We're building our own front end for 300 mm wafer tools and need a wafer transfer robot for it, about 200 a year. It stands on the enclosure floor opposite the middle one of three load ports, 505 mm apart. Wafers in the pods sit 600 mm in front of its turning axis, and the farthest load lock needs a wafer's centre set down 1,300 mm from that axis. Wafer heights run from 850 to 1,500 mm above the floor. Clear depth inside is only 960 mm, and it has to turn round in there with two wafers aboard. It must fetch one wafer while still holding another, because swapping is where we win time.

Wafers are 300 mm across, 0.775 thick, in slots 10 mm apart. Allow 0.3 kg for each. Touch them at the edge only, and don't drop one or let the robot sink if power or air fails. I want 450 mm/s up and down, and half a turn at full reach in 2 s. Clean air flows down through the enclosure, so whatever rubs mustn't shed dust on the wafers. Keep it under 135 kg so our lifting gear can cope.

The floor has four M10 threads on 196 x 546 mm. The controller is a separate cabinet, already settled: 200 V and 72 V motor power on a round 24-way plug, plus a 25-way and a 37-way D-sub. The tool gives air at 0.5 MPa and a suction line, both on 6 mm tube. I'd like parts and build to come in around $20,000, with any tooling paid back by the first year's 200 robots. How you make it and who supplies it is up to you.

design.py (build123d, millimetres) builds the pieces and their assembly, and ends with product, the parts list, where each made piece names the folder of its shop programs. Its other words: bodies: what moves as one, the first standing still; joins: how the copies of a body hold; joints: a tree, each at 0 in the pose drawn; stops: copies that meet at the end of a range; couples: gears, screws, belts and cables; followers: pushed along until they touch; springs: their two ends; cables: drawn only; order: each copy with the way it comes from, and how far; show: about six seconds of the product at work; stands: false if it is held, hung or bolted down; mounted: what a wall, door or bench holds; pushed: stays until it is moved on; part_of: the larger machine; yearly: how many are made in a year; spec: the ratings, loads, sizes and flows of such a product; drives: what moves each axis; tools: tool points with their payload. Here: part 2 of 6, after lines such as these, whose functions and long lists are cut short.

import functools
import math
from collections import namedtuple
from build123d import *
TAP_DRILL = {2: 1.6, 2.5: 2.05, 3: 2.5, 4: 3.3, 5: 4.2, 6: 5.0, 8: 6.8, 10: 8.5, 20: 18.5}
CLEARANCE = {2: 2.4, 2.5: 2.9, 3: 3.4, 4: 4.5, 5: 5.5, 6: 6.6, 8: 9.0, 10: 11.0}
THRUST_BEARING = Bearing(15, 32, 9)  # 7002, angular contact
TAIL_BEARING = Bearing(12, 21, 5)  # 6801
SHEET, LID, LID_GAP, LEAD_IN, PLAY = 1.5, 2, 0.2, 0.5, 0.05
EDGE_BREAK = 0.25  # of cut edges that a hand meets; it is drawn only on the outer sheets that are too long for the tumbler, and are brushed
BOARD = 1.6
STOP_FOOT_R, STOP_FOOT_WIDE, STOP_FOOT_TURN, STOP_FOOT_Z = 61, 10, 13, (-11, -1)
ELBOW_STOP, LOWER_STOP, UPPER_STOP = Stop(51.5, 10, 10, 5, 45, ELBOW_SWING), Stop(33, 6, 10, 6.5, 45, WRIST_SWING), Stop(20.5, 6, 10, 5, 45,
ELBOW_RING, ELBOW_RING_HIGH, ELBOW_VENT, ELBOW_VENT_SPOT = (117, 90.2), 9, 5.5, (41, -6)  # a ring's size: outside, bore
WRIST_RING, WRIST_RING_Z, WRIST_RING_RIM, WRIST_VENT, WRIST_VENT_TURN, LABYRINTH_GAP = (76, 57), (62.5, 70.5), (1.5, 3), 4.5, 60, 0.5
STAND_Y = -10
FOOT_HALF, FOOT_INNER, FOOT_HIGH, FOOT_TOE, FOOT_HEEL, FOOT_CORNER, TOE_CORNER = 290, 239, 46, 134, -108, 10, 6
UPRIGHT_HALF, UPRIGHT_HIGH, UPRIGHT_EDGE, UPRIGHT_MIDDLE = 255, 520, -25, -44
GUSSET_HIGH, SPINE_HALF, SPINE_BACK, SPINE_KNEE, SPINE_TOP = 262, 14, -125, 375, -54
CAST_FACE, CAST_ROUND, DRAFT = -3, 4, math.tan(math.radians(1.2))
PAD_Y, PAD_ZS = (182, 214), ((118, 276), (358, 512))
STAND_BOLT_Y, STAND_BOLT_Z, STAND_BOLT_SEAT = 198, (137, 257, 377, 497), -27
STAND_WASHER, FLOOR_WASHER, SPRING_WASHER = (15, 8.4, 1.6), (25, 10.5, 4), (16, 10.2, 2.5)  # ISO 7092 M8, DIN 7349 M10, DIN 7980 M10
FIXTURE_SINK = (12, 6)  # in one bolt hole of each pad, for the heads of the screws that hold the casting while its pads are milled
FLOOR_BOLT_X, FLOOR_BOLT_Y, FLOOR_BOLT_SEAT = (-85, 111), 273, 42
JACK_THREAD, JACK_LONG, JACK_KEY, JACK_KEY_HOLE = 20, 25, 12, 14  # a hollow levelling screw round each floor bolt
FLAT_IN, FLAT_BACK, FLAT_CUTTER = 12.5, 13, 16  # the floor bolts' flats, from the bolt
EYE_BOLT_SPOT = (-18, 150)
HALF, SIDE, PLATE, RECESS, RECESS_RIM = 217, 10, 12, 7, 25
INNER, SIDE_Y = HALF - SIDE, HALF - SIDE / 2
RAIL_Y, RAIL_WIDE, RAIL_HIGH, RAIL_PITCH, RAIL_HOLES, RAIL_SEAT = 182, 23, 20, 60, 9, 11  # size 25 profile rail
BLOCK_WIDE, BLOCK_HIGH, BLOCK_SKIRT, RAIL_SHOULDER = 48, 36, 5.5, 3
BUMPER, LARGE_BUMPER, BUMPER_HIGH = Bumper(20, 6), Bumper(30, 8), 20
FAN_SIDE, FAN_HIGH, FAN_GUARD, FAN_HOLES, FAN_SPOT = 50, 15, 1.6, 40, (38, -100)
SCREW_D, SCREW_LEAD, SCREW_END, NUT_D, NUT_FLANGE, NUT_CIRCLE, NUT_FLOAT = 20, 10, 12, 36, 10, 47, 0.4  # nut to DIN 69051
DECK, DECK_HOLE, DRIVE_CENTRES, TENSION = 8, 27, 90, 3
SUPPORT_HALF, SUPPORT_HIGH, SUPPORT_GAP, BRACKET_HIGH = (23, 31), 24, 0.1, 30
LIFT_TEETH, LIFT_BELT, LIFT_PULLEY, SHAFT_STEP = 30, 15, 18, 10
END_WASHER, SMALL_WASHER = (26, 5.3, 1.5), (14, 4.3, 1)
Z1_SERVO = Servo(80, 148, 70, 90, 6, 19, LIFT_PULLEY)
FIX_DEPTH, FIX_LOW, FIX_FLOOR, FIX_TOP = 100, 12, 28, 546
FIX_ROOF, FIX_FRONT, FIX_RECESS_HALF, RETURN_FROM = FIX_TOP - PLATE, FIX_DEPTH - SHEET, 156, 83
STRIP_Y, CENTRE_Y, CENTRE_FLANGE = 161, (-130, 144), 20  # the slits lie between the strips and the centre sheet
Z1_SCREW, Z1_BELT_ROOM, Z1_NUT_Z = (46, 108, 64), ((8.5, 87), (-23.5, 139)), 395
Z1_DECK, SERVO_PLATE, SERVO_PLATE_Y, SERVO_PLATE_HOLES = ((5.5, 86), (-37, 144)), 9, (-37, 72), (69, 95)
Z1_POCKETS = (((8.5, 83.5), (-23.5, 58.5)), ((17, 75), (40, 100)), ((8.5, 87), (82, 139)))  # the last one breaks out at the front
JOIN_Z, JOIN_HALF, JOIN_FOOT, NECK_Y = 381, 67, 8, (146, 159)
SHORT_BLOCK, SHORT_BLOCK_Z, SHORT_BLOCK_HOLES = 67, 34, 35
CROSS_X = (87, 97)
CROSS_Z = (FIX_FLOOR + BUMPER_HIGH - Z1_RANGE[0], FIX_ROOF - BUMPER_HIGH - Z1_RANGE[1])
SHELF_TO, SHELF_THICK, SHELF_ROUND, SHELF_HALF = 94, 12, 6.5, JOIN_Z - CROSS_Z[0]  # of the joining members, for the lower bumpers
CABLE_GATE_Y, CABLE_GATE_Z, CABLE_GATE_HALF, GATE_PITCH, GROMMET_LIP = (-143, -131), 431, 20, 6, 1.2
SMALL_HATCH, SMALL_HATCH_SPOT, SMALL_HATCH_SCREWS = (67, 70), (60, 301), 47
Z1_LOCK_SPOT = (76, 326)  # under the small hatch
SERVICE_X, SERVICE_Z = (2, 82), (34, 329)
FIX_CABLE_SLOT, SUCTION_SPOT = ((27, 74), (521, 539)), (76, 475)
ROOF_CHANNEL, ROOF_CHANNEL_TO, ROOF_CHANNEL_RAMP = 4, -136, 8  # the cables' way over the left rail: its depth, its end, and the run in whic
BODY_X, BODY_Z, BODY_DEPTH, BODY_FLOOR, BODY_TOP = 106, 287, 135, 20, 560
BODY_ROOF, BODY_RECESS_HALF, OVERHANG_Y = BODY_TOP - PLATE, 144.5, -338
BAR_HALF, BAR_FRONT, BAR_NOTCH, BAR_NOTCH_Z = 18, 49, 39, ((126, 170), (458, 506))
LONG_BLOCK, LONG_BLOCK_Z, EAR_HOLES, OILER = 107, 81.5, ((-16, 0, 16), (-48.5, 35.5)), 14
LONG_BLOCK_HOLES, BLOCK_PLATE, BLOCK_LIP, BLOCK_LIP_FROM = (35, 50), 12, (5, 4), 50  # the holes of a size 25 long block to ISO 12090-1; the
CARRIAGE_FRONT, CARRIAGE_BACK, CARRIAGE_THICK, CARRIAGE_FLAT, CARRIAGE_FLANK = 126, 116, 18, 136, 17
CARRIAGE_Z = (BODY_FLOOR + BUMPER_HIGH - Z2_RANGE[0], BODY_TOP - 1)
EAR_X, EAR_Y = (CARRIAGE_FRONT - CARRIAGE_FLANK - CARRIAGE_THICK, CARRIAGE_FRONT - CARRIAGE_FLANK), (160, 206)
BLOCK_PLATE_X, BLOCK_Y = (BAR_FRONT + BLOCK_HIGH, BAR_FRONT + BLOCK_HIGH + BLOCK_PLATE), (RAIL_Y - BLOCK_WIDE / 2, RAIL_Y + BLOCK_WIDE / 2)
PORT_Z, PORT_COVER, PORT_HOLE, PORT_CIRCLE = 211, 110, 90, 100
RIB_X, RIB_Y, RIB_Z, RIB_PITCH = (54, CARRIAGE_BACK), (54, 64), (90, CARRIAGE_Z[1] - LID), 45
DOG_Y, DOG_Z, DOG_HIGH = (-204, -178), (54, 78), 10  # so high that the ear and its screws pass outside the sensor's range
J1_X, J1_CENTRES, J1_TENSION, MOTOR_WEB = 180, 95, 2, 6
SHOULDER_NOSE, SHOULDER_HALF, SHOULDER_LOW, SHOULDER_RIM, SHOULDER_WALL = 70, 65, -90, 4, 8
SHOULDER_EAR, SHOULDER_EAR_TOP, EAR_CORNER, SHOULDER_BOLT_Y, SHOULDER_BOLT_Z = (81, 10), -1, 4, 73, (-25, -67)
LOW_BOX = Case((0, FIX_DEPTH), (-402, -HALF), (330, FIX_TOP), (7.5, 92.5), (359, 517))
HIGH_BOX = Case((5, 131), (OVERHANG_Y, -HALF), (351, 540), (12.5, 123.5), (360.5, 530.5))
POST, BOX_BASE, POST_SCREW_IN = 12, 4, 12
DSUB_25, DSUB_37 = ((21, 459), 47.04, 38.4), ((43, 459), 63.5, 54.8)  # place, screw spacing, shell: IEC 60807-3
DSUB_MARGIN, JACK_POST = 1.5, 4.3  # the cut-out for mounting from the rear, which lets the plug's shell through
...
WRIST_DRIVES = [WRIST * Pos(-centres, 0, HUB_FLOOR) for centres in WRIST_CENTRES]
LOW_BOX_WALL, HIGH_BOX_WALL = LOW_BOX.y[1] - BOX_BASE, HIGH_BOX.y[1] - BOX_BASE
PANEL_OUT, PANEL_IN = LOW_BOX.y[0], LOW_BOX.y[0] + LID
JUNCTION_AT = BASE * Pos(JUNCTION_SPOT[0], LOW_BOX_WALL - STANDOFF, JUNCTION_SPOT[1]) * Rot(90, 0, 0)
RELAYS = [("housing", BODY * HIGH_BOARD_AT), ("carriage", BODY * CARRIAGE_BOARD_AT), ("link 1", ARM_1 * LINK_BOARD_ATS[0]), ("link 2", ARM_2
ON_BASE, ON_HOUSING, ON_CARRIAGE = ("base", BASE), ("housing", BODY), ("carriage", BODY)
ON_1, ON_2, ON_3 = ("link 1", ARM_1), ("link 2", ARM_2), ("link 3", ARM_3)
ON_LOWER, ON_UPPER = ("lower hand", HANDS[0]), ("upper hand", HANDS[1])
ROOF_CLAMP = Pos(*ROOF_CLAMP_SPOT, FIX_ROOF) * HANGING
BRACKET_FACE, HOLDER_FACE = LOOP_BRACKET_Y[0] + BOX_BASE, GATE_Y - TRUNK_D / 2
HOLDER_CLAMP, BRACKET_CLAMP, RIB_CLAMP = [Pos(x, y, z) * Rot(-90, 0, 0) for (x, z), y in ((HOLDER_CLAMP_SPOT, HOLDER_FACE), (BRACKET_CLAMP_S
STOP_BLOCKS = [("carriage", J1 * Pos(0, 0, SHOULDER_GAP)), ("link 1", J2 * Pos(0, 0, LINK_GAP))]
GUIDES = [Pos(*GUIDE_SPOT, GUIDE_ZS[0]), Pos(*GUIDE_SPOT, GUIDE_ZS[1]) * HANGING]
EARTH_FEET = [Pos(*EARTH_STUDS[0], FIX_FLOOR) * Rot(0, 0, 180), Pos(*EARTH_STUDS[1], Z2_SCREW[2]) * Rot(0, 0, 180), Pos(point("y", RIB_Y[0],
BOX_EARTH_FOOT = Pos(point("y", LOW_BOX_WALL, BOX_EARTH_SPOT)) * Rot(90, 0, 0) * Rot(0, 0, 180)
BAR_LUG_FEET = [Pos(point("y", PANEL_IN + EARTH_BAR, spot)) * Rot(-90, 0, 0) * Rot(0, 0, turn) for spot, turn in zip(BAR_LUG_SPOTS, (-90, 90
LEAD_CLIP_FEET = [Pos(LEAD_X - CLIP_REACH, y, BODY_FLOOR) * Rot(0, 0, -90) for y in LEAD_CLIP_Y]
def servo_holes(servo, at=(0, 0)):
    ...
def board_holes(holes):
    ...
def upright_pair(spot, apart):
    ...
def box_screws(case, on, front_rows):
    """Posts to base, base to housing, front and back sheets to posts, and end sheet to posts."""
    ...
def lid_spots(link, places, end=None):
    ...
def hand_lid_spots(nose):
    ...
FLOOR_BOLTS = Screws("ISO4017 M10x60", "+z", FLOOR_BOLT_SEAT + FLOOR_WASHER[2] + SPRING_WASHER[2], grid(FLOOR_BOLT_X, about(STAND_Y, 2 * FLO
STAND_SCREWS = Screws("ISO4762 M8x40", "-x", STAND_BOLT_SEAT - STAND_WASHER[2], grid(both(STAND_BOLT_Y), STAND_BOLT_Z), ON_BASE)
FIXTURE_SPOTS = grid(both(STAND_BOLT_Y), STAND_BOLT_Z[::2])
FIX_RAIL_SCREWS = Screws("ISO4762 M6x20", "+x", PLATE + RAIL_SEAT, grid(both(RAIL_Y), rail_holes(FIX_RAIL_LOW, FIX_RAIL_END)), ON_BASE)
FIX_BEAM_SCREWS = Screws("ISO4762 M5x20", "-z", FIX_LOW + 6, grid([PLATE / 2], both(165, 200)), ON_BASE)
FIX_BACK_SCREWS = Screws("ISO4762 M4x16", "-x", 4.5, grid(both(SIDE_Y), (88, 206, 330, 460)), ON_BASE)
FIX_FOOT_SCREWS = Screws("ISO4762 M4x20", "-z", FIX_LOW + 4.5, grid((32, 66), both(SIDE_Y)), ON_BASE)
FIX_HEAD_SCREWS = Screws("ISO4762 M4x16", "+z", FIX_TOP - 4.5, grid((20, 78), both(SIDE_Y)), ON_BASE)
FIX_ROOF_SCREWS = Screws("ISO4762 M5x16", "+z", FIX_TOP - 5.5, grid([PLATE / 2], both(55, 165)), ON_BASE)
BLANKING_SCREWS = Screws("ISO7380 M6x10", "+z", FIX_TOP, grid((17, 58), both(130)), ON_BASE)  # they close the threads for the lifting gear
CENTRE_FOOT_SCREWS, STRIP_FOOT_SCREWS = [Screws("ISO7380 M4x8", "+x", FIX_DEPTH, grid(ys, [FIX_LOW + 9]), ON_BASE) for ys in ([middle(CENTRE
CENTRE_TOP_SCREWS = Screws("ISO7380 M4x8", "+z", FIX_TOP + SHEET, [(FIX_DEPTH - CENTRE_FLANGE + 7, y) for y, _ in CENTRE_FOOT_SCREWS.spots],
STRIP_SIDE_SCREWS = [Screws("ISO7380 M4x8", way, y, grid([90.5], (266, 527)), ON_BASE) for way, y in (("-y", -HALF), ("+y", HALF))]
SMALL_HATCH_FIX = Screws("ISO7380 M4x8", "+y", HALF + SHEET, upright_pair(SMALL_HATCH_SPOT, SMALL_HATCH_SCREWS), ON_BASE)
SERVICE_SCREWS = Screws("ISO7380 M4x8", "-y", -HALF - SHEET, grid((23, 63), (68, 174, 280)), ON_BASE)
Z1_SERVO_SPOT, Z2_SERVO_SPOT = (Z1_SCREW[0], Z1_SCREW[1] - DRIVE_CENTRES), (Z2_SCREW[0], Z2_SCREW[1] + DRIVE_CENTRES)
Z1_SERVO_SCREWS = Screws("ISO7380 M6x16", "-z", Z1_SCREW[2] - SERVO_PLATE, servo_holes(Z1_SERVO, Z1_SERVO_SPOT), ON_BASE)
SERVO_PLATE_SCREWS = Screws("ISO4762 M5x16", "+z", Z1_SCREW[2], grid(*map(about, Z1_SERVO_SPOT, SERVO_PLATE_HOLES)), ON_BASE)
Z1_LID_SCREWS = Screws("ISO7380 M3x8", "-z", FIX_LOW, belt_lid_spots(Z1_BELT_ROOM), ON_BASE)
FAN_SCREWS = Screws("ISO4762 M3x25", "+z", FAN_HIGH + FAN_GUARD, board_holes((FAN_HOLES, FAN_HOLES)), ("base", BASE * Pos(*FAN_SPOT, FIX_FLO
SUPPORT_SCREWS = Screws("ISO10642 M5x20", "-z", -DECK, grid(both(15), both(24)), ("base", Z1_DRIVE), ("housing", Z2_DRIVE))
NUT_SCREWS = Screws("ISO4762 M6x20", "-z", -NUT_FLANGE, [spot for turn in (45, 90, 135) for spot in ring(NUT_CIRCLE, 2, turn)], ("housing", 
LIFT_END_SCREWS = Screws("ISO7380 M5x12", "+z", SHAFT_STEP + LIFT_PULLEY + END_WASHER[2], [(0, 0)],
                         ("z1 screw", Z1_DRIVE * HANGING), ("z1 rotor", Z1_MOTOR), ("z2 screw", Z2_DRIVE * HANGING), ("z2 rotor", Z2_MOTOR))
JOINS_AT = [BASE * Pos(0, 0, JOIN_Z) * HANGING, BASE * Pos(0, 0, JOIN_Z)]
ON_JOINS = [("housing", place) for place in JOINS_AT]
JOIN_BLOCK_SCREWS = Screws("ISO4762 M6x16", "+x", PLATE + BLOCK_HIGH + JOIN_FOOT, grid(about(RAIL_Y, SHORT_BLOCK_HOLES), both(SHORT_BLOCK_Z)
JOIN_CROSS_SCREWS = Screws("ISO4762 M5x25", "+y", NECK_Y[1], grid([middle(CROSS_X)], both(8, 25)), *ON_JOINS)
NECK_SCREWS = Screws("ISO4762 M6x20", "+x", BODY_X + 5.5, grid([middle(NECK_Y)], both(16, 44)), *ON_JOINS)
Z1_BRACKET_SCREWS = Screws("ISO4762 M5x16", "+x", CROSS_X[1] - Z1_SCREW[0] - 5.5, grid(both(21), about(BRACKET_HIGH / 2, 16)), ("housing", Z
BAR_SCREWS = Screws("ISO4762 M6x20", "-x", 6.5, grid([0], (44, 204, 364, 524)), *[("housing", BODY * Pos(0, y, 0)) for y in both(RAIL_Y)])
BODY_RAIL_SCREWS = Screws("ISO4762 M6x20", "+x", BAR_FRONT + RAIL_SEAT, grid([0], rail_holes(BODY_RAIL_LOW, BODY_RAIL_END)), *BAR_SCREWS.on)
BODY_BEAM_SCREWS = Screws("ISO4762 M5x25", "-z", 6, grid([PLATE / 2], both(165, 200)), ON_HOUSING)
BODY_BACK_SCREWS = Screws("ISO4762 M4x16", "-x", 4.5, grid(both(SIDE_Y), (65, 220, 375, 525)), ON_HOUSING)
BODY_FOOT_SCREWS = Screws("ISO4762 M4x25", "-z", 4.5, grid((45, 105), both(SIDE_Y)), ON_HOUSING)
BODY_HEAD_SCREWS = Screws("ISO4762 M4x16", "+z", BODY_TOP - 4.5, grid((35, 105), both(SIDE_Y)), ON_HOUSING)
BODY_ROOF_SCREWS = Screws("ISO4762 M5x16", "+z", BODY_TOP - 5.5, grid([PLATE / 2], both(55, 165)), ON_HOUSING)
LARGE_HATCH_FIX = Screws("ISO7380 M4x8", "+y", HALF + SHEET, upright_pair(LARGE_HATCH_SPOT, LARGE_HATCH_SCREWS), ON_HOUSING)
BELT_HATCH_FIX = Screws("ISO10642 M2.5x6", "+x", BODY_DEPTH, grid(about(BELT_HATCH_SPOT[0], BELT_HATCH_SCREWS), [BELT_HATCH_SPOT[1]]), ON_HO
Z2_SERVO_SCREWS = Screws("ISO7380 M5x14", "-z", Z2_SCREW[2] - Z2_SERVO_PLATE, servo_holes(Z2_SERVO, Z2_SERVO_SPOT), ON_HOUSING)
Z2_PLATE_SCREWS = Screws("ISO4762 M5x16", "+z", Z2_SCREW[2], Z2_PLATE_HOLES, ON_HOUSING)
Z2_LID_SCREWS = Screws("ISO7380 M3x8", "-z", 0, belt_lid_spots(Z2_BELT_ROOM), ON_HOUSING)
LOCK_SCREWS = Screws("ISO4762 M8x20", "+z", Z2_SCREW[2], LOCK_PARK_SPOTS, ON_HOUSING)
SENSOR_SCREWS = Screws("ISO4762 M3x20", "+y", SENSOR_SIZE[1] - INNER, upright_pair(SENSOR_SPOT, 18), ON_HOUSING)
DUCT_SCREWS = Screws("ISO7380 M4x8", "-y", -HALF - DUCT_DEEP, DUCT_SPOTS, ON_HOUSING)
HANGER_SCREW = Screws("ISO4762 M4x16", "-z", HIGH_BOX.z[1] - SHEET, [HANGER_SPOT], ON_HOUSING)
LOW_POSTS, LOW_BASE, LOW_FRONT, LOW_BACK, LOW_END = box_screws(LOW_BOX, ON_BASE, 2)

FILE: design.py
HIGH_POSTS, HIGH_BASE, HIGH_FRONT, HIGH_BACK, HIGH_END = box_screws(HIGH_BOX, ON_HOUSING, 1)
POWER_SCREWS = Screws("ISO7380 M3x6", "-y", PANEL_OUT, grid(about(POWER_SPOT[0], POWER_HOLES), about(POWER_SPOT[1], POWER_HOLES)), ON_BASE)
GROUND_BAR_SCREWS = Screws("ISO7380 M4x8", "-y", PANEL_OUT, GROUND_BAR_SPOTS, ON_BASE)
JUNCTION_SCREWS = Screws("ISO7380 M3x6", "+z", BOARD, board_holes(JUNCTION_HOLES), ("base", JUNCTION_AT))
RELAY_SCREWS = Screws("ISO7380 M3x6", "+z", BOARD, board_holes(RELAY_HOLES), *RELAYS)

EAR_SCREWS = Screws("ISO4762 M5x20", "+x", EAR_X[1], [(y + dy, LONG_BLOCK_Z + dz) for y in both(RAIL_Y) for dy, dz in grid(*EAR_HOLES)], ON_CARRIAGE)
BLOCK_PLATE_SCREWS = Screws("ISO4762 M6x12", "+x", BLOCK_PLATE_X[1] - 6.5, [(y + dy, LONG_BLOCK_Z + dz) for y in both(RAIL_Y) for dy, dz in board_holes(LONG_BLOCK_HOLES)], ON_CARRIAGE)
OILER_SCREWS = Screws("ISO4762 M2.5x20", "+z", LONG_BLOCK / 2 + OILER - 3, grid([27], both(17)), *[("carriage", BODY * Pos(BAR_FRONT, y, LONG_BLOCK_Z)) for y in both(RAIL_Y)])
RIB_SCREWS = Screws("ISO4762 M4x16", "+x", CARRIAGE_FRONT - 4.5, grid([0], [99 + k * RIB_PITCH for k in range(11)]), *[("carriage", BODY * Pos(0, y, 0)) for y in both(middle(RIB_Y))])
Z2_BRACKET_SCREWS = Screws("ISO4762 M5x16", "+x", CARRIAGE_FRONT - 5, [(-18, 152), (18, 152), (-31, 141), (-31, 119)], ON_CARRIAGE)
PORT_SCREWS = Screws("ISO10642 M2.5x8", "+x", CARRIAGE_FRONT, ring(PORT_CIRCLE, 4, 0, (0, PORT_Z)), ON_CARRIAGE)
DOG_SCREWS = Screws("ISO4762 M3x16", "+x", EAR_X[1] + DOG_HIGH, upright_pair((-183, middle(DOG_Z)), 13), ON_CARRIAGE)
COLUMN_BACK_SCREWS = Screws("ISO10642 M2.5x8", "-x", RIB_X[0] - LID, grid([0], (180, 290, 400, 510)), *RIB_SCREWS.on)
COLUMN_LID_SCREWS = Screws("ISO10642 M2.5x8", "+z", CARRIAGE_Z[1], grid((64, 92), [0]), *RIB_SCREWS.on)
MOTOR_PLATE_SCREWS = [Screws("ISO4762 M4x16", way, side * (RIB_Y[1] - 4.5), grid((62, 82), [J1_MOTOR_AT[2] + DECK / 2]), ON_CARRIAGE) for way, side in (("-y", -1), ("+y", 1))]
J1_SERVO_SCREWS = Screws("ISO7380 M5x14", "+z", MOTOR_WEB, servo_holes(J1_SERVO), ("carriage", J1_MOTOR))
J1_END_SCREW = Screws("ISO7380 M5x12", "+z", SHAFT_STEP + ARM_PULLEY + END_WASHER[2], [(0, 0)], ("j1 rotor", J1_MOTOR))
SHOULDER_BACK = CARRIAGE_FRONT - J1_X
SHOULDER_SCREWS = Screws("ISO4762 M6x20", "+x", SHOULDER_BACK + SHOULDER_EAR[1], grid(both(SHOULDER_BOLT_Y), SHOULDER_BOLT_Z), ("carriage", J1))
SHOULDER_LID_SCREWS = Screws("ISO10642 M2.5x8", "-z", SHOULDER_LOW - LID, grid((-30, 15), both(SHOULDER_HALF - 4)) + [(SHOULDER_NOSE - 4, 0)], ("carriage", J1))

STOP_BLOCK_SCREWS = Screws("ISO4762 M4x12", "+z", STOP_FOOT_Z[1] - 4.5, on_circle(STOP_FOOT_R, *both(STOP_FOOT_TURN)), *STOP_BLOCKS)
STOP_COVER_SCREWS = Screws("ISO10642 M3x10", "-z", 0, grid([59], both(41, 58)), ON_1, ON_2)
ELBOW_RING_SCREWS = Screws("ISO4762 M4x12", "+z", ELBOW_RING_HIGH - 4.5, on_circle(ELBOW_STOP.radius, *both(70, 125)), ("link 2", J3))
WRIST_RING_SCREWS = Screws("ISO10642 M2.5x16", "+z", WRIST_RING_Z[1], on_circle(LOWER_STOP.radius - 1, 0, *both(90)), ("link 3", WRIST))

CASE_25_SCREWS = Screws("ISO4762 M4x20", "+z", REDUCER_FLANGE, ring(SIZE_25.circle, CASE_HOLES, 15), ("carriage", J1), ("link 1", J2))
CASE_20_SCREWS = Screws("ISO4762 M3x20", "+z", REDUCER_FLANGE, ring(SIZE_20.circle, CASE_HOLES, 15), ("link 2", J3))
HUB_25_SCREWS = [Screws(size, "+z", HUB_FLOOR, ring(SIZE_25.output_circle, OUTPUT_HOLES), on) for size, on in (("ISO4762 M4x20", ON_1), ("ISO4762 M4x16", ON_2))]
HUB_20_SCREWS = Screws("ISO4762 M3x12", "+z", HUB_FLOOR, ring(SIZE_20.output_circle, OUTPUT_HOLES), ON_3)
INPUT_SCREWS = Screws("ISO4762 M3x12", "-z", PULLEY_LOW + 3.5, ring(INPUT_CIRCLE, 4, 45), ("j1 input", J1), ("j2 input", J2), ("j3 input", J3))
ON_FLAT_MOTORS = list(zip(("link 1", "link 2"), FLAT_MOTORS))
FLAT_MOTOR_SCREWS = Screws("ISO4762 M4x12", "-z", -MOTOR_FLANGE[1], grid(both(20), both(43)), *ON_FLAT_MOTORS)
MOTOR_CAP_SCREWS = Screws("ISO4762 M2.5x12", "-z", -MOTOR_LONG - MOTOR_CAP, ring(MOTOR_CIRCLE, 4, 45), *ON_FLAT_MOTORS)
ENCODER_SCREWS = Screws("ISO4762 M2x6", "-z", -MOTOR_LONG - MOTOR_CAP - 1.5, ring(ENCODER_CIRCLE, 2, 90), *ON_FLAT_MOTORS)
PINION_Z = PULLEY_LOW + LEDGE
PINION_SCREWS = Screws("ISO7380 M4x8", "+z", PINION_Z + ARM_PULLEY + SMALL_WASHER[2], [(0, 0)], *zip(("j2 rotor", "j3 rotor"), FLAT_MOTORS))
HUB_LID_SCREWS = [Screws("ISO10642 M2.5x8", "+z", link.high, lid_spots(link, (-25, 35, 92), "near"), on) for link, on in ((LINK_1, ON_1), (LINK_2, ON_2))]
LINK_1_HATCH_SCREWS = Screws("ISO10642 M2.5x8", "-z", 0, along_edge(LINK_1.plan, HATCH_SCREW_IN, (90, 160, 236)), ON_1)
LINK_1_LID_SCREWS = Screws("ISO10642 M2.5x8", "-z", 0, lid_spots(LINK_1, (257, 315, 390), "far"), ON_1)
LINK_2_LID_SCREWS = Screws("ISO10642 M2.5x8", "-z", 0, lid_spots(LINK_2, (90, 185, 285, 385), "far"), ON_2)
LINK_3_LID_SCREWS = Screws("ISO10642 M2.5x8", "-z", 0, lid_spots(LINK_3, (70, 170, 270, 370), "far"), ON_3)
CAP_SCREWS = Screws("ISO10642 M2.5x20", "+z", LINK_3.high + CAP_HIGH, along_edge(CAP_PLAN, CAP_WALL / 2, (-30, 70, 170, 270)), ON_3)
CAP_LID_SCREWS = Screws("ISO10642 M2.5x6", "+z", LINK_3.high + CAP_HIGH, ring(CAP_LID - 8, 3, 180), ON_3)

ON_WRIST_DRIVES = [("link 3", place) for place in WRIST_DRIVES]
WRIST_DRIVE_SCREWS = Screws("ISO4762 M3x10", "+z", 5, grid(both(20), both(21)), *ON_WRIST_DRIVES)
DRIVE_PULLEY_SCREWS = Screws("ISO4762 M3x30", "-z", WRIST_PULLEY_Z[1] - HUB_FLOOR, ring(DRIVE_CIRCLE, 6), *zip(("h1 output", "h2 output"), WRIST_DRIVES))
RETAINER_SCREWS = Screws("ISO10642 M2.5x8", "-z", WRIST_BOSS_LOW - RETAINER[2], ring(53.5, 4, 45), ("link 3", WRIST))
OUTER_PULLEY_SCREWS = Screws("ISO4762 M2.5x12", "-z", WRIST_PULLEY_Z[0] + 3, ring(29, 6), ("lower hand", WRIST))
STOP_PLATE_SCREWS = Screws("ISO10642 M2.5x8", "-z", 0, grid([12], both(23)), ("link 3", WRIST))
VALVE_SCREWS = Screws("ISO4762 M2.5x20", "-z", WEB_LOW - VALVE_SIZE[2], [(u + du, v) for u, v in VALVE_SPOTS for du in both(9)], ON_3)
LOWER_WRIST_SCREWS = Screws("ISO10642 M3x10", "+z", LOWER_FLOOR, ring(OUTER_CIRCLE, 6), ON_LOWER)
UPPER_WRIST_SCREWS = Screws("ISO10642 M3x10", "+z", UPPER_Z[1], ring(INNER_CIRCLE, 4, 45), ON_UPPER)
FORK_SPOTS = grid(about(CLAMP_SPOT[0], CLAMP_HOLES), both(CLAMP_SPOT[1]))
FORK_SCREWS = [Screws("ISO10642 M2.5x10", "-z", LOWER_Z[1], FORK_SPOTS, ON_LOWER), Screws("ISO10642 M2.5x8", "-z", -FORK, FORK_SPOTS, ON_UPPER)]
# Against the fork's four screws, the set screws tilt it until it runs level and parallel to the other.
LEVELLING_SCREWS = [Screws("ISO4026 M3x4", way, z, grid(about(CLAMP_SPOT[0], LEVELLING_BASE), both(FORK_PIN_Y)), on) for way, z, on in (("-z", LOWER_Z[1], ON_LOWER), ("+z", 4, ON_UPPER))]
GUIDE_RAIL_SPOTS = grid(about(middle(GUIDE_RAIL_X), GUIDE_PITCH), [GUIDE_SPOT[1]])
GUIDE_RAIL_SCREWS = [Screws("ISO10642 M2x4", way, z, GUIDE_RAIL_SPOTS, on) for way, z, on in (("-z", LOWER_Z[1], ON_LOWER), ("+z", UPPER_Z[0], ON_UPPER))]
WING_SCREWS = Screws("ISO10642 M2x4", "+z", GUIDE_BLOCK[2] + WING[2], grid([0], about(0, GUIDE_HOLES)), *[(f"pusher {n + 1}", HANDS[n] * GUIDES[n]) for n in (0, 1)])
CYLINDER_HOLES = grid([-CYLINDER_SIZE[0] + 6], both(5.5))
HAND_PART_SPOTS = [(CYLINDER_X + u, v) for u, v in CYLINDER_HOLES] + grid(about(WINDOW_X, AMPLIFIER_HOLES), [AMPLIFIER_Y]) + grid(about(FIBRE_SPOT[0], FIBRE_HOLES), [FIBRE_SPOT[1]])
HAND_PART_SCREWS = [Screws("ISO10642 M2x10", "-z", LOWER_Z[1], HAND_PART_SPOTS, ON_LOWER), Screws("ISO10642 M2x8", "+z", UPPER_Z[0], HAND_PART_SPOTS, ON_UPPER)]
HAND_LID_SCREWS = [Screws("ISO10642 M2x6", "+z", HAND_ROOM_Z[1] + SHEET, hand_lid_spots(LOWER_NOSE), ON_LOWER), Screws("ISO10642 M2x6", "-z", HAND_ROOM_Z[0] - SHEET, hand_lid_spots(UPPER_NOSE), ON_UPPER)]
WINDOW_FIX = [Screws("ISO4762 M2x6", "-y", -HAND_HALF, grid(about(WINDOW_X, WINDOW_SCREWS), [z]), on) for z, on in zip(WINDOW_Z, (ON_LOWER, ON_UPPER))]
TIP_PAD_SCREWS = Screws("ISO10642 M2x6", "+z", PAD_HIGH, grid([TIP_X], both(TIP_Y)), ON_LOWER, ON_UPPER)
REAR_PAD_SCREWS = Screws("ISO10642 M2x4", "+z", WAFER_REST - PAD_SUNK, grid([REAR_PAD_SPOT[0]], both(REAR_PAD_SPOT[1])), ON_LOWER, ON_UPPER)

LOOP_BRACKET_SCREWS = Screws("ISO7380 M4x8", "+x", PLATE - RECESS + BOX_BASE, grid((-119, -106), [BRACKET_CLAMP_SPOT[1]]), ON_HOUSING)
HOLDER_SCREWS = Screws("ISO4762 M4x16", "+x", CROSS_X[1] - 4.5, upright_pair((HOLDER_FACE + 20, HOLDER_Z[0] + HOLDER_FOOT[2] / 2), 10), ("housing", BASE))

LOOP_CLAMP_SCREWS = Screws("ISO7380 M3x14", "+z", LOOP_CLAMP[2], grid(about(0, LOOP_CLAMP_HOLES), [0]),
                           ("base", BASE * ROOF_CLAMP), ("housing", BASE * HOLDER_CLAMP), ("housing", BODY * BRACKET_CLAMP), ("carriage", BODY * RIB_CLAMP))
EARTH_SCREWS = Screws("ISO7380 M4x8", "+z", LUG_RING[2], [(0, 0)], *[(body, frame * foot) for (body, frame), foot in zip((ON_BASE, ON_HOUSING, ON_CARRIAGE), EARTH_FEET)])
BOX_EARTH_SCREW = Screws("ISO4762 M4x12", "+z", LUG_RING[2], [(0, 0)], ("base", BASE * BOX_EARTH_FOOT))
BAR_LUG_SCREWS = Screws("ISO7380 M4x6", "+z", LUG_RING[2], [(0, 0)], *[("base", BASE * foot) for foot in BAR_LUG_FEET])
LEAD_CLIP_SCREWS = Screws("ISO7380 M3x6", "+z", 2 * CLIP_WALL, [(0, 0)], *[("housing", BODY * foot) for foot in LEAD_CLIP_FEET])

# Z1 runs over its end with 18 J at 500 mm/s. The two large bumpers stop it in 4.7 mm, in 5.6 with the drive pushing and in 7.5 at its peak; metal meets after 8.5.
Z1_LOW_BUMPER_SPOTS, Z1_HIGH_BUMPER_SPOTS = grid([76], both(RAIL_Y)), grid([CROSS_X[0] + 1], both(100, 40))
# Z2 runs over its end with 11 J at 500 mm/s. Three bumpers stop it in 4.2 mm, or in 6 with the drive still pushing. No bumper is meant for a fall.
Z2_LOW_BUMPER_SPOTS, Z2_HIGH_BUMPER_SPOTS = [(CARRIAGE_BACK + 1, -90), *grid([106], both(141))], grid([EAR_X[0] + BUMPER.d / 2 + 1], both(RAIL_Y))
STUD = 6  # the threaded end of standoffs


def standoff_places(board_at, holes):
    return [board_at * Pos(x, y, -STANDOFF) for x, y in board_holes(holes)]


def clip_foot(way, level, cable_spot, side=1):
    """Where a clip's standoff stands on a face, beside a cable that runs along x."""
    return Location(Plane(point(way, level, cable_spot), x_dir=(side, 0, 0), z_dir=WAYS[way])) * Pos(0, -CLIP_REACH, 0)


def clips_over_hub(side=1):
    return [clip_foot("+z", HUB_FLOOR, (HUB_CLIP_AT, side * HUB_LANES[kind])) for kind in ("signal", "power")]


def clips_under(level, lane):
    return [clip_foot("-z", level, (lane[0], side * lane[1]), side) for side in (-1, 1)]


RIB_CLIPS = [clip_foot("+y", -RIB_Y[0], RIB_LANE), clip_foot("-y", RIB_Y[0], RIB_LANE, -1)]
CLIP_PAIRS = [(ON_CARRIAGE, RIB_CLIPS, LOW_CLIP), (ON_1, clips_over_hub(), LOW_CLIP), (ON_2, clips_over_hub(), LOW_CLIP), (ON_3, clips_under(WEB_LOW, WEB_LANE), LOW_CLIP),
              (ON_1, clips_under(LINK_1.high - LEDGE, LEDGE_LANE), HIGH_CLIP), (ON_2, clips_under(LINK_2.high - LEDGE, LEDGE_LANE), HIGH_CLIP), (ON_3, clips_over_hub(-1), HIGH_CLIP)]
CLIPS = [(body, frame * foot, high) for (body, frame), feet, high in CLIP_PAIRS for foot in feet]
CLIP_SCREWS = Screws("ISO7380 M3x6", "+z", 2 * CLIP_WALL, [(0, 0)], *[(body, foot * Pos(0, 0, high)) for body, foot, high in CLIPS])
SPIRAL_CLIP = clip_foot("+z", LOWER_FLOOR, SPIRAL_CLIP_SPOT, -1)
SPIRAL_CLIP_SCREW = Screws("ISO7380 M3x6", "+z", CLIP_SCREWS.level, [(0, 0)], ("lower hand", HANDS[0] * SPIRAL_CLIP))

# ================================================================ dowels
# Rails and guide blocks are pushed against reference pins or a shoulder before their screws are tightened. On each lift only the right side's blocks are:
# the left side floats on its screws' clearance, and is tightened last.
STAND_DOWELS = Dowels("8x24", 16, "+x", 0, grid(both(STAND_BOLT_Y), [middle(STAND_BOLT_Z[2:])]), (*ON_BASE, "Stand-1"))
FIX_RAIL_PINS = Dowels("6x12", 8, "+x", PLATE, grid(both(RAIL_Y + RAIL_WIDE / 2 + 3), (71, 291, 471)), (*ON_BASE, "Fixed back plate-1"))
JOIN_PINS = Dowels("6x12", 7, "-x", PLATE + BLOCK_HIGH, grid([RAIL_Y - BLOCK_WIDE / 2 - 3], both(SHORT_BLOCK_Z)), (*ON_JOINS[1], "Joining member-2"))
PLATE_DOWEL_SPOTS = grid([PLATE / 2], both(210))
FIX_BEAM_DOWELS, FIX_ROOF_DOWELS = [Dowels("5x16", 8, way, z, PLATE_DOWEL_SPOTS, (*ON_BASE, "Fixed back plate-1")) for way, z in (("-z", FIX_FLOOR), ("+z", FIX_ROOF))]
BODY_BEAM_DOWELS, BODY_ROOF_DOWELS = [Dowels("5x16", 8, way, z, PLATE_DOWEL_SPOTS, (*ON_HOUSING, "Moving back plate-1")) for way, z in (("-z", BODY_FLOOR), ("+z", BODY_ROOF))]
SUPPORT_DOWELS = Dowels("5x16", 9, "-z", SUPPORT_GAP, grid([0], both(24)), *[(*on, f"Screw support-{n + 1}") for n, on in enumerate(SUPPORT_SCREWS.on)])
BAR_DOWELS = Dowels("6x16", 9, "-x", PLATE, grid([0], (74, 424)), *[(*on, f"Rail bar-{n + 1}") for n, on in enumerate(BAR_SCREWS.on)])
CROSS_DOWELS = Dowels("5x20", 12, "-y", NECK_Y[0], [(middle(CROSS_X), 0)], *[(*on, f"Joining member-{n + 1}") for n, on in enumerate(ON_JOINS)])
NECK_DOWELS = Dowels("6x16", 9, "+x", BODY_X, grid([middle(NECK_Y)], both(60)), (*ON_JOINS[1], "Joining member-2"))
Z1_BRACKET_DOWELS = Dowels("6x16", 9, "-x", CROSS_X[0] - Z1_SCREW[0], grid(both(9), [BRACKET_HIGH / 2]), ("housing", Z1_NUT, "Cross member-1"))
Z2_BRACKET_DOWELS = Dowels("6x16", 9, "+x", CARRIAGE_BACK, [(-14, 112), (36, 140)], (*ON_CARRIAGE, "Inner nut bracket-1"))
SHOULDER_DOWELS = Dowels("6x16", 10, "+x", SHOULDER_BACK, grid(both(SHOULDER_BOLT_Y), [middle(SHOULDER_BOLT_Z)]), ("carriage", J1, "Carriage-1"))
# Each pilot of the arm has one pin that clocks it, and each fork has two. The pins are pressed into the bare links and slip into the reducers, whose bearings so take no pressing force.
CASE_25_PINS = Dowels("3x10", 6, "+z", 0, ring(SIZE_25.circle, 1, 90), ("carriage", J1, "Shoulder-1"), ("link 1", J2, "Link one-1"))
CASE_20_PINS = Dowels("3x10", 6, "+z", 0, ring(SIZE_20.circle, 1, 90), ("link 2", J3, "Link two-1"))
OUTPUT_PIN_TURN = 180 / OUTPUT_HOLES
HUB_25_PINS = Dowels("3x10", 6, "-z", REDUCER_HIGH, ring(SIZE_25.output_circle, 1, OUTPUT_PIN_TURN), ("link 1", J1, "Link one-1"), ("link 2", J2, "Link two-1"))
HUB_20_PINS = Dowels("3x10", 6, "-z", REDUCER_HIGH, ring(SIZE_20.output_circle, 1, OUTPUT_PIN_TURN), ("link 3", J3, "Link three-1"))
LOWER_WRIST_PIN = Dowels("3x8", 4.5, "+z", OUTER_SHAFT_Z[1] - FORK_Z, ring(OUTER_CIRCLE, 1, 90), (*ON_LOWER, "Outer shaft-1"))
UPPER_WRIST_PIN = Dowels("3x8", 4.5, "+z", UPPER_CEILING + 2, ring(INNER_CIRCLE, 1, 180), (*ON_UPPER, "Inner shaft-1"))
FORK_PINS = [Dowels("3x6", 3.5, way, z, grid([CLAMP_SPOT[0]], both(FORK_PIN_Y)), (*on, wrist)) for way, z, on, wrist in (("+z", -FORK, ON_LOWER, "Lower wrist-1"), ("-z", 0, ON_UPPER, "Upper wrist-1"))]


# ================================================================ stand
def drafted(size, x):
    """A half width or height of the stand at x, drawn in from the parting."""
    return size - abs(x - CAST_FACE) * DRAFT


def stand_part(plan, side):
    with BuildPart() as part:
        prism(plan, "z", (-10, UPRIGHT_HIGH + 10))
        prism(side, "y", about(0, 3 * FOOT_HALF), KEEP)
    return part.part


@functools.cache
def stand_casting(sole=0.0, pad=0.0):
    """The stand as cast, with so much stock under its sole and on its four pads."""
    def floor(x):
        return x, -sole - (FOOT_TOE - abs(x - CAST_FACE)) * DRAFT * bool(sole)

    def edge(size, x, by=0.0):
        return x, drafted(size, x) - by

    toe_inner = 2 * FOOT_INNER - drafted(FOOT_INNER, FOOT_TOE)
    with BuildPart() as stand:
        with Locations((0, STAND_Y, 0)):
            add(stand_part(symmetric((CAST_FACE, FOOT_INNER, CAST_ROUND), (FOOT_TOE, toe_inner), edge(FOOT_HALF, FOOT_TOE, TOE_CORNER), edge(FOOT_HALF, FOOT_TOE - TOE_CORNER), edge(FOOT_HALF, CAST_FACE),
                                     edge(FOOT_HALF, FOOT_HEEL + FOOT_CORNER), edge(FOOT_HALF, FOOT_HEEL, FOOT_CORNER), (SPINE_BACK, 2 * SPINE_HALF)),
                           outline(floor(SPINE_BACK), floor(CAST_FACE), floor(FOOT_TOE), *[edge(FOOT_HIGH, x) for x in (FOOT_TOE, CAST_FACE, SPINE_BACK)])))
            add(stand_part(symmetric(edge(UPRIGHT_HALF, CAST_FACE), edge(UPRIGHT_HALF, UPRIGHT_EDGE), (UPRIGHT_MIDDLE, 0)),
                           outline((UPRIGHT_MIDDLE, FOOT_HIGH / 2), (CAST_FACE, FOOT_HIGH / 2), edge(UPRIGHT_HIGH, CAST_FACE), edge(UPRIGHT_HIGH, UPRIGHT_MIDDLE))))
            add(stand_part(symmetric(edge(SPINE_HALF, CAST_FACE), edge(SPINE_HALF, SPINE_BACK)),
                           outline((CAST_FACE, FOOT_HIGH / 2), edge(UPRIGHT_HIGH, CAST_FACE), edge(UPRIGHT_HIGH, SPINE_TOP), (SPINE_BACK, SPINE_KNEE), (SPINE_BACK, FOOT_HIGH / 2))))
            for side in (-1, 1):
                plan = [(CAST_FACE - 5, 0), (CAST_FACE, 0), (CAST_FACE, FOOT_INNER, CAST_ROUND), (FOOT_TOE, toe_inner), edge(UPRIGHT_HALF, FOOT_TOE), edge(UPRIGHT_HALF, CAST_FACE)]
                add(stand_part(outline(*[(x, side * y, *radius) for x, y, *radius in plan]),
                               outline((CAST_FACE, FOOT_HIGH / 2), (FOOT_TOE, FOOT_HIGH / 2), (FOOT_TOE, FOOT_HIGH + 6), (CAST_FACE, GUSSET_HIGH))))
        fillet(cast_corners(stand.part), CAST_ROUND)
        for side, span in grid((-1, 1), PAD_ZS):
            extrude(Plane.YZ.offset(CAST_FACE) * rect(sided(side, PAD_Y), span, 5), pad - CAST_FACE, taper=5)
        front = stand.faces().filter_by(Plane.YZ).sort_by(SortBy.AREA)[-1]
        fillet([edge for wire in front.inner_wires() for edge in wire.edges()], CAST_ROUND / 2)
    return stand.part


def cast_corners(part):
    """The long inside corners of the stand."""
    def hollow(edge):
        at, along = edge @ 0.5, Plane((0, 0, 0), z_dir=edge % 0.5)
        return sum(part.is_inside(at + along.from_local_coords((*spot, 0))) for spot in ring(1, 8, 20)) > 5
    return [edge for edge in part.edges() if edge.length > 20 and hollow(edge)]


JACK_TAPPED, JACK_DRILLED = JACK_LONG + 3, JACK_LONG + 7


def make_stand():
    """With a floor bolt out, a key reaches down its hole to the levelling screw; the bolt then clamps the foot on that screw."""
    with BuildPart() as stand:
        add(stand_casting())
        STAND_SCREWS.clear(sunk=10, frame=Pos(STAND_WASHER[2], 0, 0))
        prism(discs(FIXTURE_SINK[0], FIXTURE_SPOTS), "x", (-FIXTURE_SINK[1], 0), CUT)
        STAND_DOWELS.press()
        prism(discs(JACK_KEY_HOLE, FLOOR_BOLTS.spots), "z", (0, FOOT_HIGH), CUT)
        prism(discs(TAP_DRILL[JACK_THREAD], FLOOR_BOLTS.spots), "z", (0, JACK_DRILLED), CUT)
        prism(discs(JACK_THREAD, FLOOR_BOLTS.spots), "z", (0, JACK_TAPPED), CUT)
        for x, y in FLOOR_BOLTS.spots:
            out, across = math.copysign(1, x), math.copysign(20 - FLAT_IN, y)
            prism(slots(FLAT_CUTTER, 40, [(y + across, FLOOR_BOLT_SEAT + FLAT_CUTTER / 2)]), "x", sorted((x - out * FLAT_BACK, x + out * 40)), CUT)
        tapped(10, [facing("+z", UPRIGHT_HIGH, (EYE_BOLT_SPOT[0], y)) for y in about(STAND_Y, 2 * EYE_BOLT_SPOT[1])], 20)
    return stand.part


# ================================================================ features that both lifts share
def back_plate(z, recess_half):
    block((0, PLATE), (-HALF, HALF), z)
    prism(rect(about(0, 2 * recess_half), (z[0] - 20, z[1] - RECESS_RIM), 12), "x", (PLATE - RECESS, PLATE), CUT)


def belt_lid_outline(room, gap=0.0):
    return rect(grown(room[0], 3.5 - gap), grown(room[1], 12 - gap), 7 - gap)

def belt_room(room, pockets, low, screw, drive, lid_screws):
    """The belt's pocket under a bottom beam, and the deck over it that carries the ball screw"""
    deck = (screw[2] - DECK, screw[2])
    for pocket in pockets:
        prism(rect(*pocket, 6.5), "z", (low, deck[0]), CUT)
    prism(belt_lid_outline(room), "z", (low, low + LID), CUT)
    prism(discs(DECK_HOLE, [screw[:2]]), "z", deck, CUT)
    SUPPORT_SCREWS.clear(frame=drive)
    SUPPORT_DOWELS.slip(DECK + SUPPORT_GAP, drive)
    lid_screws.tap()


def fan_grille(low, floor):
    """Three slots under the exhaust fan"""
    for dy, run in ((-13, 18), (0, 36), (13, 18)):
        prism(slots(9, run, [(FAN_SPOT[0], FAN_SPOT[1] + dy)]), "z", (low, floor), CUT)
    FAN_SCREWS.tap(frame=Pos(*FAN_SPOT, floor))


def bumper_holes(way, level, spots, bumper=BUMPER):
    """A bumper's stud is as long as it is thick."""
    tapped(bumper.thread, [facing(way, level, spot) for spot in spots], bumper.thread + 1)


def lock_hole(spot):
    tapped(LOCK_SCREWS.d, [facing("+y", HALF, spot)], SIDE, True)


def tail_seat(screw, roof):
    seat(TAIL_BEARING.outside, "-z", roof, TAIL_BEARING.width + 2, screw[:2])


def hatch_window(size, spot, apart, y):
    prism(rect(about(spot[0], size[0] - 26), about(spot[1], apart - 14), 6), "y", y, CUT)


def hatch(size, apart):
    with BuildPart() as plate:
        prism(clipped(size, 9), "z", (0, SHEET))
        prism(discs(CLEARANCE[4], upright_pair((0, 0), apart)), "z", (0, SHEET), CUT)
    return plate.part


def break_cut_edges(sheet, edge):
    """All round a sheet, on both faces; 0 leaves it as it comes from the laser."""
    at_bends = sheet.faces().filter_by(GeomType.CYLINDER).edges()
    if edge:
        chamfer([e for e in sheet.edges() if e.length > 4 * SHEET and e not in at_bends], edge)


def flat_lid(sketch, axis, span, *patterns, edge=0.0):
    with BuildPart() as lid:
        prism(sketch, axis, span)
        break_cut_edges(lid.part, edge)
        for pattern in patterns:
            pattern.clear()
    return lid.part


def make_screw_support():
    """Stands just clear of the deck, so that its screws clamp the outer rings of the two angular-contact bearings."""
    with BuildPart() as support:
        prism(rect(both(SUPPORT_HALF[0]), both(SUPPORT_HALF[1]), 3), "z", (SUPPORT_GAP, SUPPORT_HIGH))
        seat(THRUST_BEARING.outside, "-z", SUPPORT_GAP, 2 * THRUST_BEARING.width - SUPPORT_GAP)
        prism(discs(DECK_HOLE), "z", (0, SUPPORT_HIGH), CUT)
        SUPPORT_SCREWS.tap()
        SUPPORT_DOWELS.press()
    return support.part


def nut_seat():
    """The nut floats in it, and is screwed tight after a run along the stroke."""
    seat(NUT_D + NUT_FLOAT, "-z", 0, BRACKET_HIGH)
    NUT_SCREWS.tap()


# ================================================================ fixed housing
def fixed_plan():
    """Top plate and bottom beam, set in at the front for the returns of the front strips."""
    return symmetric((0, HALF), (RETURN_FROM - 4, HALF), (RETURN_FROM - 0.2, HALF - SHEET, 4), (FIX_FRONT, HALF - SHEET, 2))


def make_fixed_back():
    with BuildPart() as plate:
        back_plate((FIX_FLOOR, FIX_ROOF), FIX_RECESS_HALF)
        FIX_RAIL_SCREWS.tap(through=5)
        STAND_SCREWS.tap(through=1)
        STAND_DOWELS.slip_and_slot(through=PLATE)
        FIX_BACK_SCREWS.clear(sunk=5)
        FIX_BEAM_SCREWS.tap()
        FIX_ROOF_SCREWS.tap()
        for pins in (FIX_RAIL_PINS, FIX_BEAM_DOWELS, FIX_ROOF_DOWELS):
            pins.press()
    return plate.part


SERVO_PLATE_Z = (Z1_SCREW[2] - SERVO_PLATE, Z1_SCREW[2])


def make_fixed_beam():
    """The belt is changed through the window in the deck's front, and the servo lifts off on its plate"""
    with BuildPart() as beam:
        prism(fixed_plan(), "z", (FIX_LOW, FIX_FLOOR))
        prism(rect(*Z1_DECK, 3), "z", (FIX_FLOOR, Z1_SCREW[2]))
        block(Z1_DECK[0], grown(SERVO_PLATE_Y, TENSION / 2 + LEAD_IN), SERVO_PLATE_Z, CUT)
        belt_room(Z1_BELT_ROOM, Z1_POCKETS, FIX_LOW, Z1_SCREW, FROM_BASE * Z1_DRIVE, Z1_LID_SCREWS)
        fan_grille(FIX_LOW, FIX_FLOOR)
        FIX_BEAM_SCREWS.clear(sunk=6)
        FIX_BEAM_DOWELS.slip_and_slot()
        FIX_FOOT_SCREWS.clear(sunk=5)
        for pattern in (SERVO_PLATE_SCREWS, CENTRE_FOOT_SCREWS, STRIP_FOOT_SCREWS):
            pattern.tap()
        EARTH_SCREWS.tap(frame=EARTH_FEET[0])
        bumper_holes("+z", FIX_FLOOR, Z1_LOW_BUMPER_SPOTS, LARGE_BUMPER)
    return beam.part


def make_servo_plate():
    """Slides in its slots to tension the belt"""
    with BuildPart() as plate:
        prism(rect(Z1_DECK[0], SERVO_PLATE_Y, 3), "z", SERVO_PLATE_Z)
        seat(Z1_SERVO.pilot + PLAY, "+z", Z1_SCREW[2], SERVO_PLATE, Z1_SERVO_SPOT)
        prism(slots(CLEARANCE[SERVO_PLATE_SCREWS.d], TENSION, SERVO_PLATE_SCREWS.spots, 90), "z", SERVO_PLATE_Z, CUT)
        Z1_SERVO_SCREWS.clear()
    return plate.part


def make_fixed_top():
    """Its channel keeps the cables clear of the left block and joining member while the upper bumpers give"""
    with BuildPart() as plate:
        prism(fixed_plan(), "z", (FIX_ROOF, FIX_TOP))
        prism(rect(FIX_CABLE_SLOT[0], (-HALF - 20, ROOF_CHANNEL_TO), 8.5), "z", (FIX_ROOF, FIX_ROOF + ROOF_CHANNEL), CUT)
        tail_seat(Z1_SCREW, FIX_ROOF)
        FIX_HEAD_SCREWS.clear(sunk=5)
        FIX_ROOF_SCREWS.clear(sunk=6)
        FIX_ROOF_DOWELS.slip_and_slot()
        prism(rect((FIX_FRONT - 2, FIX_FRONT + 30), grown(CENTRE_Y, 4), 9), "z", (FIX_ROOF, FIX_TOP), CUT)  # clears the centre sheet's bend
        CENTRE_TOP_SCREWS.tap()
        BLANKING_SCREWS.tap(through=3)
        LOOP_CLAMP_SCREWS.tap(frame=ROOF_CLAMP)
        bumper_holes("-z", FIX_ROOF, Z1_HIGH_BUMPER_SPOTS)
    return plate.part


def fixed_side(side):
    block((PLATE, FIX_FRONT - 2), sided(side, (INNER, HALF)), (FIX_FLOOR, FIX_ROOF))
    block((RETURN_FROM - 0.2, FIX_DEPTH), sided(side, (HALF - SHEET, HALF)), (FIX_FLOOR, FIX_ROOF), CUT)
    for pattern in (FIX_BACK_SCREWS, FIX_FOOT_SCREWS, FIX_HEAD_SCREWS):
        pattern.tap()
    STRIP_SIDE_SCREWS[side > 0].tap(through=4)


def make_fixed_left_side():
    with BuildPart() as plate:
        fixed_side(-1)
        prism(rect(*FIX_CABLE_SLOT, 4.5), "y", (-HALF, -INNER), CUT)
        prism(rect((30, 72), (186, 268), 6), "y", (-HALF, -INNER), CUT)  # for greasing the blocks
        prism(discs(6.5, [SUCTION_SPOT]), "y", (-HALF, -INNER), CUT)
        SERVICE_SCREWS.tap(through=4)
        LOW_BASE.tap(through=4)
        BOX_EARTH_SCREW.tap(through=4, frame=BOX_EARTH_FOOT)
    return plate.part


def make_fixed_right_side():
    with BuildPart() as plate:
        fixed_side(1)
        hatch_window(SMALL_HATCH, SMALL_HATCH_SPOT, SMALL_HATCH_SCREWS, (INNER, HALF))
        SMALL_HATCH_FIX.tap(through=4)
        lock_hole(Z1_LOCK_SPOT)
    return plate.part


def make_centre_sheet(edge=EDGE_BREAK):
    """Hangs by its flange, and is drawn out upward between the two housings."""
    back, top = FIX_DEPTH - CENTRE_FLANGE, FIX_TOP + SHEET
    section = outline((FIX_DEPTH, FIX_LOW), (FIX_DEPTH, top, 2 * SHEET), (back, top), (back, FIX_TOP), (FIX_FRONT, FIX_TOP, SHEET), (FIX_FRONT, FIX_LOW))
    return flat_lid(section, "y", CENTRE_Y, CENTRE_FOOT_SCREWS, CENTRE_TOP_SCREWS, edge=edge)


def front_strip(side, edge):
    corners = ((RETURN_FROM, HALF), (FIX_DEPTH, HALF, 2 * SHEET), (FIX_DEPTH, STRIP_Y), (FIX_FRONT, STRIP_Y), (FIX_FRONT, HALF - SHEET, SHEET), (RETURN_FROM, HALF - SHEET))
    return flat_lid(outline(*[(x, side * y, *radius) for x, y, *radius in corners]), "z", (FIX_LOW, FIX_TOP), STRIP_FOOT_SCREWS, STRIP_SIDE_SCREWS[side > 0], edge=edge)


def make_left_strip(edge=EDGE_BREAK):
    return front_strip(-1, edge)


def make_right_strip(edge=EDGE_BREAK):
    return front_strip(1, edge)


def make_loop_clamp():
    """Squeezes the band's cables by 0.2 and leaves its thinner tubes open"""
    with BuildPart() as clamp:
        prism(rect(about(0, LOOP_CLAMP[0]), about(0, LOOP_CLAMP[1]), 1), "z", (0, LOOP_CLAMP[2]))
        block(about(0, LOOP_CHANNEL[0]), about(0, LOOP_CLAMP[1]), (0, LOOP_CHANNEL[1]), CUT)
        LOOP_CLAMP_SCREWS.clear()
    return clamp.part


def make_service_cover(edge=EDGE_BREAK):
    return flat_lid(rect(SERVICE_X, SERVICE_Z, 1), "y", (-HALF - SHEET, -HALF), SERVICE_SCREWS, edge=edge)


def make_small_hatch():
    return hatch(SMALL_HATCH, SMALL_HATCH_SCREWS)


def make_fixed_belt_lid():
    return flat_lid(belt_lid_outline(Z1_BELT_ROOM, LID_GAP), "z", (FIX_LOW, FIX_LOW + LID), Z1_LID_SCREWS)


def make_joining_member():
    """Stands on two guide blocks and reaches through a slit with its neck; its lower shelf lands on a bumper. The left one is the same, turned over."""
    foot = PLATE + BLOCK_HIGH
    with BuildPart() as member:
        block((foot, foot + JOIN_FOOT), (NECK_Y[0], BLOCK_Y[1]), both(JOIN_HALF))
        block((foot, BODY_X), (NECK_Y[0], NECK_Y[1]), both(JOIN_HALF))
        for side in (-1, 1):
            block((foot, SHELF_TO), (NECK_Y[0], BLOCK_Y[1]), sided(side, (SHELF_HALF - SHELF_THICK, SHELF_HALF)))
        fillet([e for e in member.edges().filter_by(Axis.X) if abs(e.center().Y - NECK_Y[1]) < 1e-6 and abs(e.center().Z) < JOIN_HALF - 1], SHELF_ROUND)
        JOIN_BLOCK_SCREWS.clear()
        JOIN_CROSS_SCREWS.clear()
        NECK_SCREWS.tap()
        JOIN_PINS.press()
        NECK_DOWELS.press()
        CROSS_DOWELS.press(through=NECK_Y[1] - NECK_Y[0])
    return member.part


def make_cross_member():
    thick = CROSS_X[1] - CROSS_X[0]
    with BuildPart() as member:
        block(CROSS_X, both(NECK_Y[0]), CROSS_Z)
        prism(rect((-HALF, CABLE_GATE_Y[1] + 5), (CABLE_GATE_Z - CABLE_GATE_HALF, FIX_TOP), 6), "x", CROSS_X, CUT)
        for place in JOINS_AT:
            JOIN_CROSS_SCREWS.tap(frame=FROM_BASE * place)
            CROSS_DOWELS.slip(frame=FROM_BASE * place)
        Z1_BRACKET_SCREWS.clear(sunk=6, frame=FROM_BASE * Z1_NUT)
        Z1_BRACKET_DOWELS.press(thick, FROM_BASE * Z1_NUT)
        HOLDER_SCREWS.clear(sunk=5)
    return member.part


def make_band_holder():
    """Stands on the back of the cross member, and carries the moving end of the outer lift's loop. Its clamp faces the open middle of the housing, and is reached
    from below with the lift raised and the centre sheet out"""
    back, (long, wide, high) = HOLDER_FACE - HOLDER_THICK, HOLDER_FOOT
    with BuildPart() as holder:
        block((HOLDER_FROM, CROSS_X[0]), (back, HOLDER_FACE), HOLDER_Z)
        block((CROSS_X[0] - long, CROSS_X[0]), (back, back + wide), (HOLDER_Z[0], HOLDER_Z[0] + high))
        HOLDER_SCREWS.tap(through=1.5)
        LOOP_CLAMP_SCREWS.tap(through=1, frame=HOLDER_CLAMP)
    return holder.part


def make_outer_nut_bracket():
    with BuildPart() as bracket:
        prism(rect((-SUPPORT_HALF[0], CROSS_X[0] - Z1_SCREW[0]), both(SUPPORT_HALF[1]), 3), "z", (0, BRACKET_HIGH))
        nut_seat()
        Z1_BRACKET_SCREWS.tap()
        Z1_BRACKET_DOWELS.slip()
    return bracket.part


# ================================================================ side boxes
def box_base(case, posts, base):
    prism(rect(grown(case.x, -SHEET), grown(case.z, -SHEET), 2), "y", (case.y[1] - BOX_BASE, case.y[1]))
    posts.clear()
    base.clear()


def post_span(case):
    return case.y[0] + LID, case.y[1] - BOX_BASE


def box_post(case, posts, sheet, end):
    """Built about its own axis; the cross holes go through, so that one post serves at all four corners."""
    own = Pos(-case.post_x[0], 0, -case.post_z[0])
    with BuildPart() as post:
        block(about(0, POST), post_span(case), about(0, POST))
        posts.tap(frame=own)
        end.tap(frame=own)
        sheet.tap(through=POST, frame=own)
    return post.part


def box_sheet(case, front):
    """One long side of a box with the top (front) or the bottom (back) bent on."""
    (x0, x1), (z0, z1), way = (case.x, case.z, 1) if front else (case.x[::-1], case.z[::-1], -1)
    t, gap = way * SHEET, way * (SHEET + LID_GAP)
    prism(outline((x1, z0), (x1, z1, 2 * SHEET), (x0 + gap, z1), (x0 + gap, z1 - t), (x1 - t, z1 - t, SHEET), (x1 - t, z0)), "y", (case.y[0] + LID, case.y[1]))


def make_connector_base():
    with BuildPart() as base:
        box_base(LOW_BOX, LOW_POSTS, LOW_BASE)
        prism(rect(*FIX_CABLE_SLOT, 4.5), "y", (LOW_BOX_WALL, -HALF), CUT)
        prism(discs(CABLE_EYE, [STRIP_SIDE_SCREWS[0].spots[-1], SUCTION_SPOT]), "y", (LOW_BOX_WALL, -HALF), CUT)
        prism(discs(CLEARANCE[BOX_EARTH_SCREW.d], [BOX_EARTH_SPOT]), "y", (LOW_BOX_WALL, -HALF), CUT)
        tapped(3, standoff_places(FROM_BASE * JUNCTION_AT, JUNCTION_HOLES), BOX_BASE, True)
    return base.part


def make_long_post():
    return box_post(LOW_BOX, LOW_POSTS, LOW_BACK, LOW_END)


def make_connector_sheet():
    with BuildPart() as sheet:
        box_sheet(LOW_BOX, True)
        LOW_FRONT.clear()
    return sheet.part


def dsub_outline(dsub, margin=0.0):
    (x, z), _, shell = dsub
    half, slope = 4.2 + margin, 0.75
    return outline(*[(x + sx * half, z + sz * (shell / 2 + margin - sx * slope), 2.4 + margin) for sx, sz in ((-1, -1), (1, -1), (1, 1), (-1, 1))])


def make_connector_panel():
    through = (PANEL_OUT, PANEL_IN)
    with BuildPart() as panel:
        prism(rect(LOW_BOX.x, LOW_BOX.z, 1), "y", through)
        for dsub in (DSUB_25, DSUB_37):
            prism(dsub_outline(dsub, DSUB_MARGIN), "y", through, CUT)
            prism(discs(3.2, upright_pair(*dsub[:2])), "y", through, CUT)
        prism(discs(POWER_D + 0.6, [POWER_SPOT]), "y", through, CUT)
        prism(discs(REGULATOR_NECK + 0.5, [KNOB_SPOT]), "y", through, CUT)
        prism(rect(*[about(v, GAUGE_SIDE + 0.6) for v in GAUGE_SPOT], 2), "y", through, CUT)
        prism(discs(FITTING_THREAD + 0.5, FITTING_SPOTS), "y", through, CUT)
        prism(discs(CLEARANCE[5], [EARTH_SPOT]), "y", through, CUT)
        for pattern in (LOW_END, POWER_SCREWS, GROUND_BAR_SCREWS):
            pattern.clear()
    return panel.part
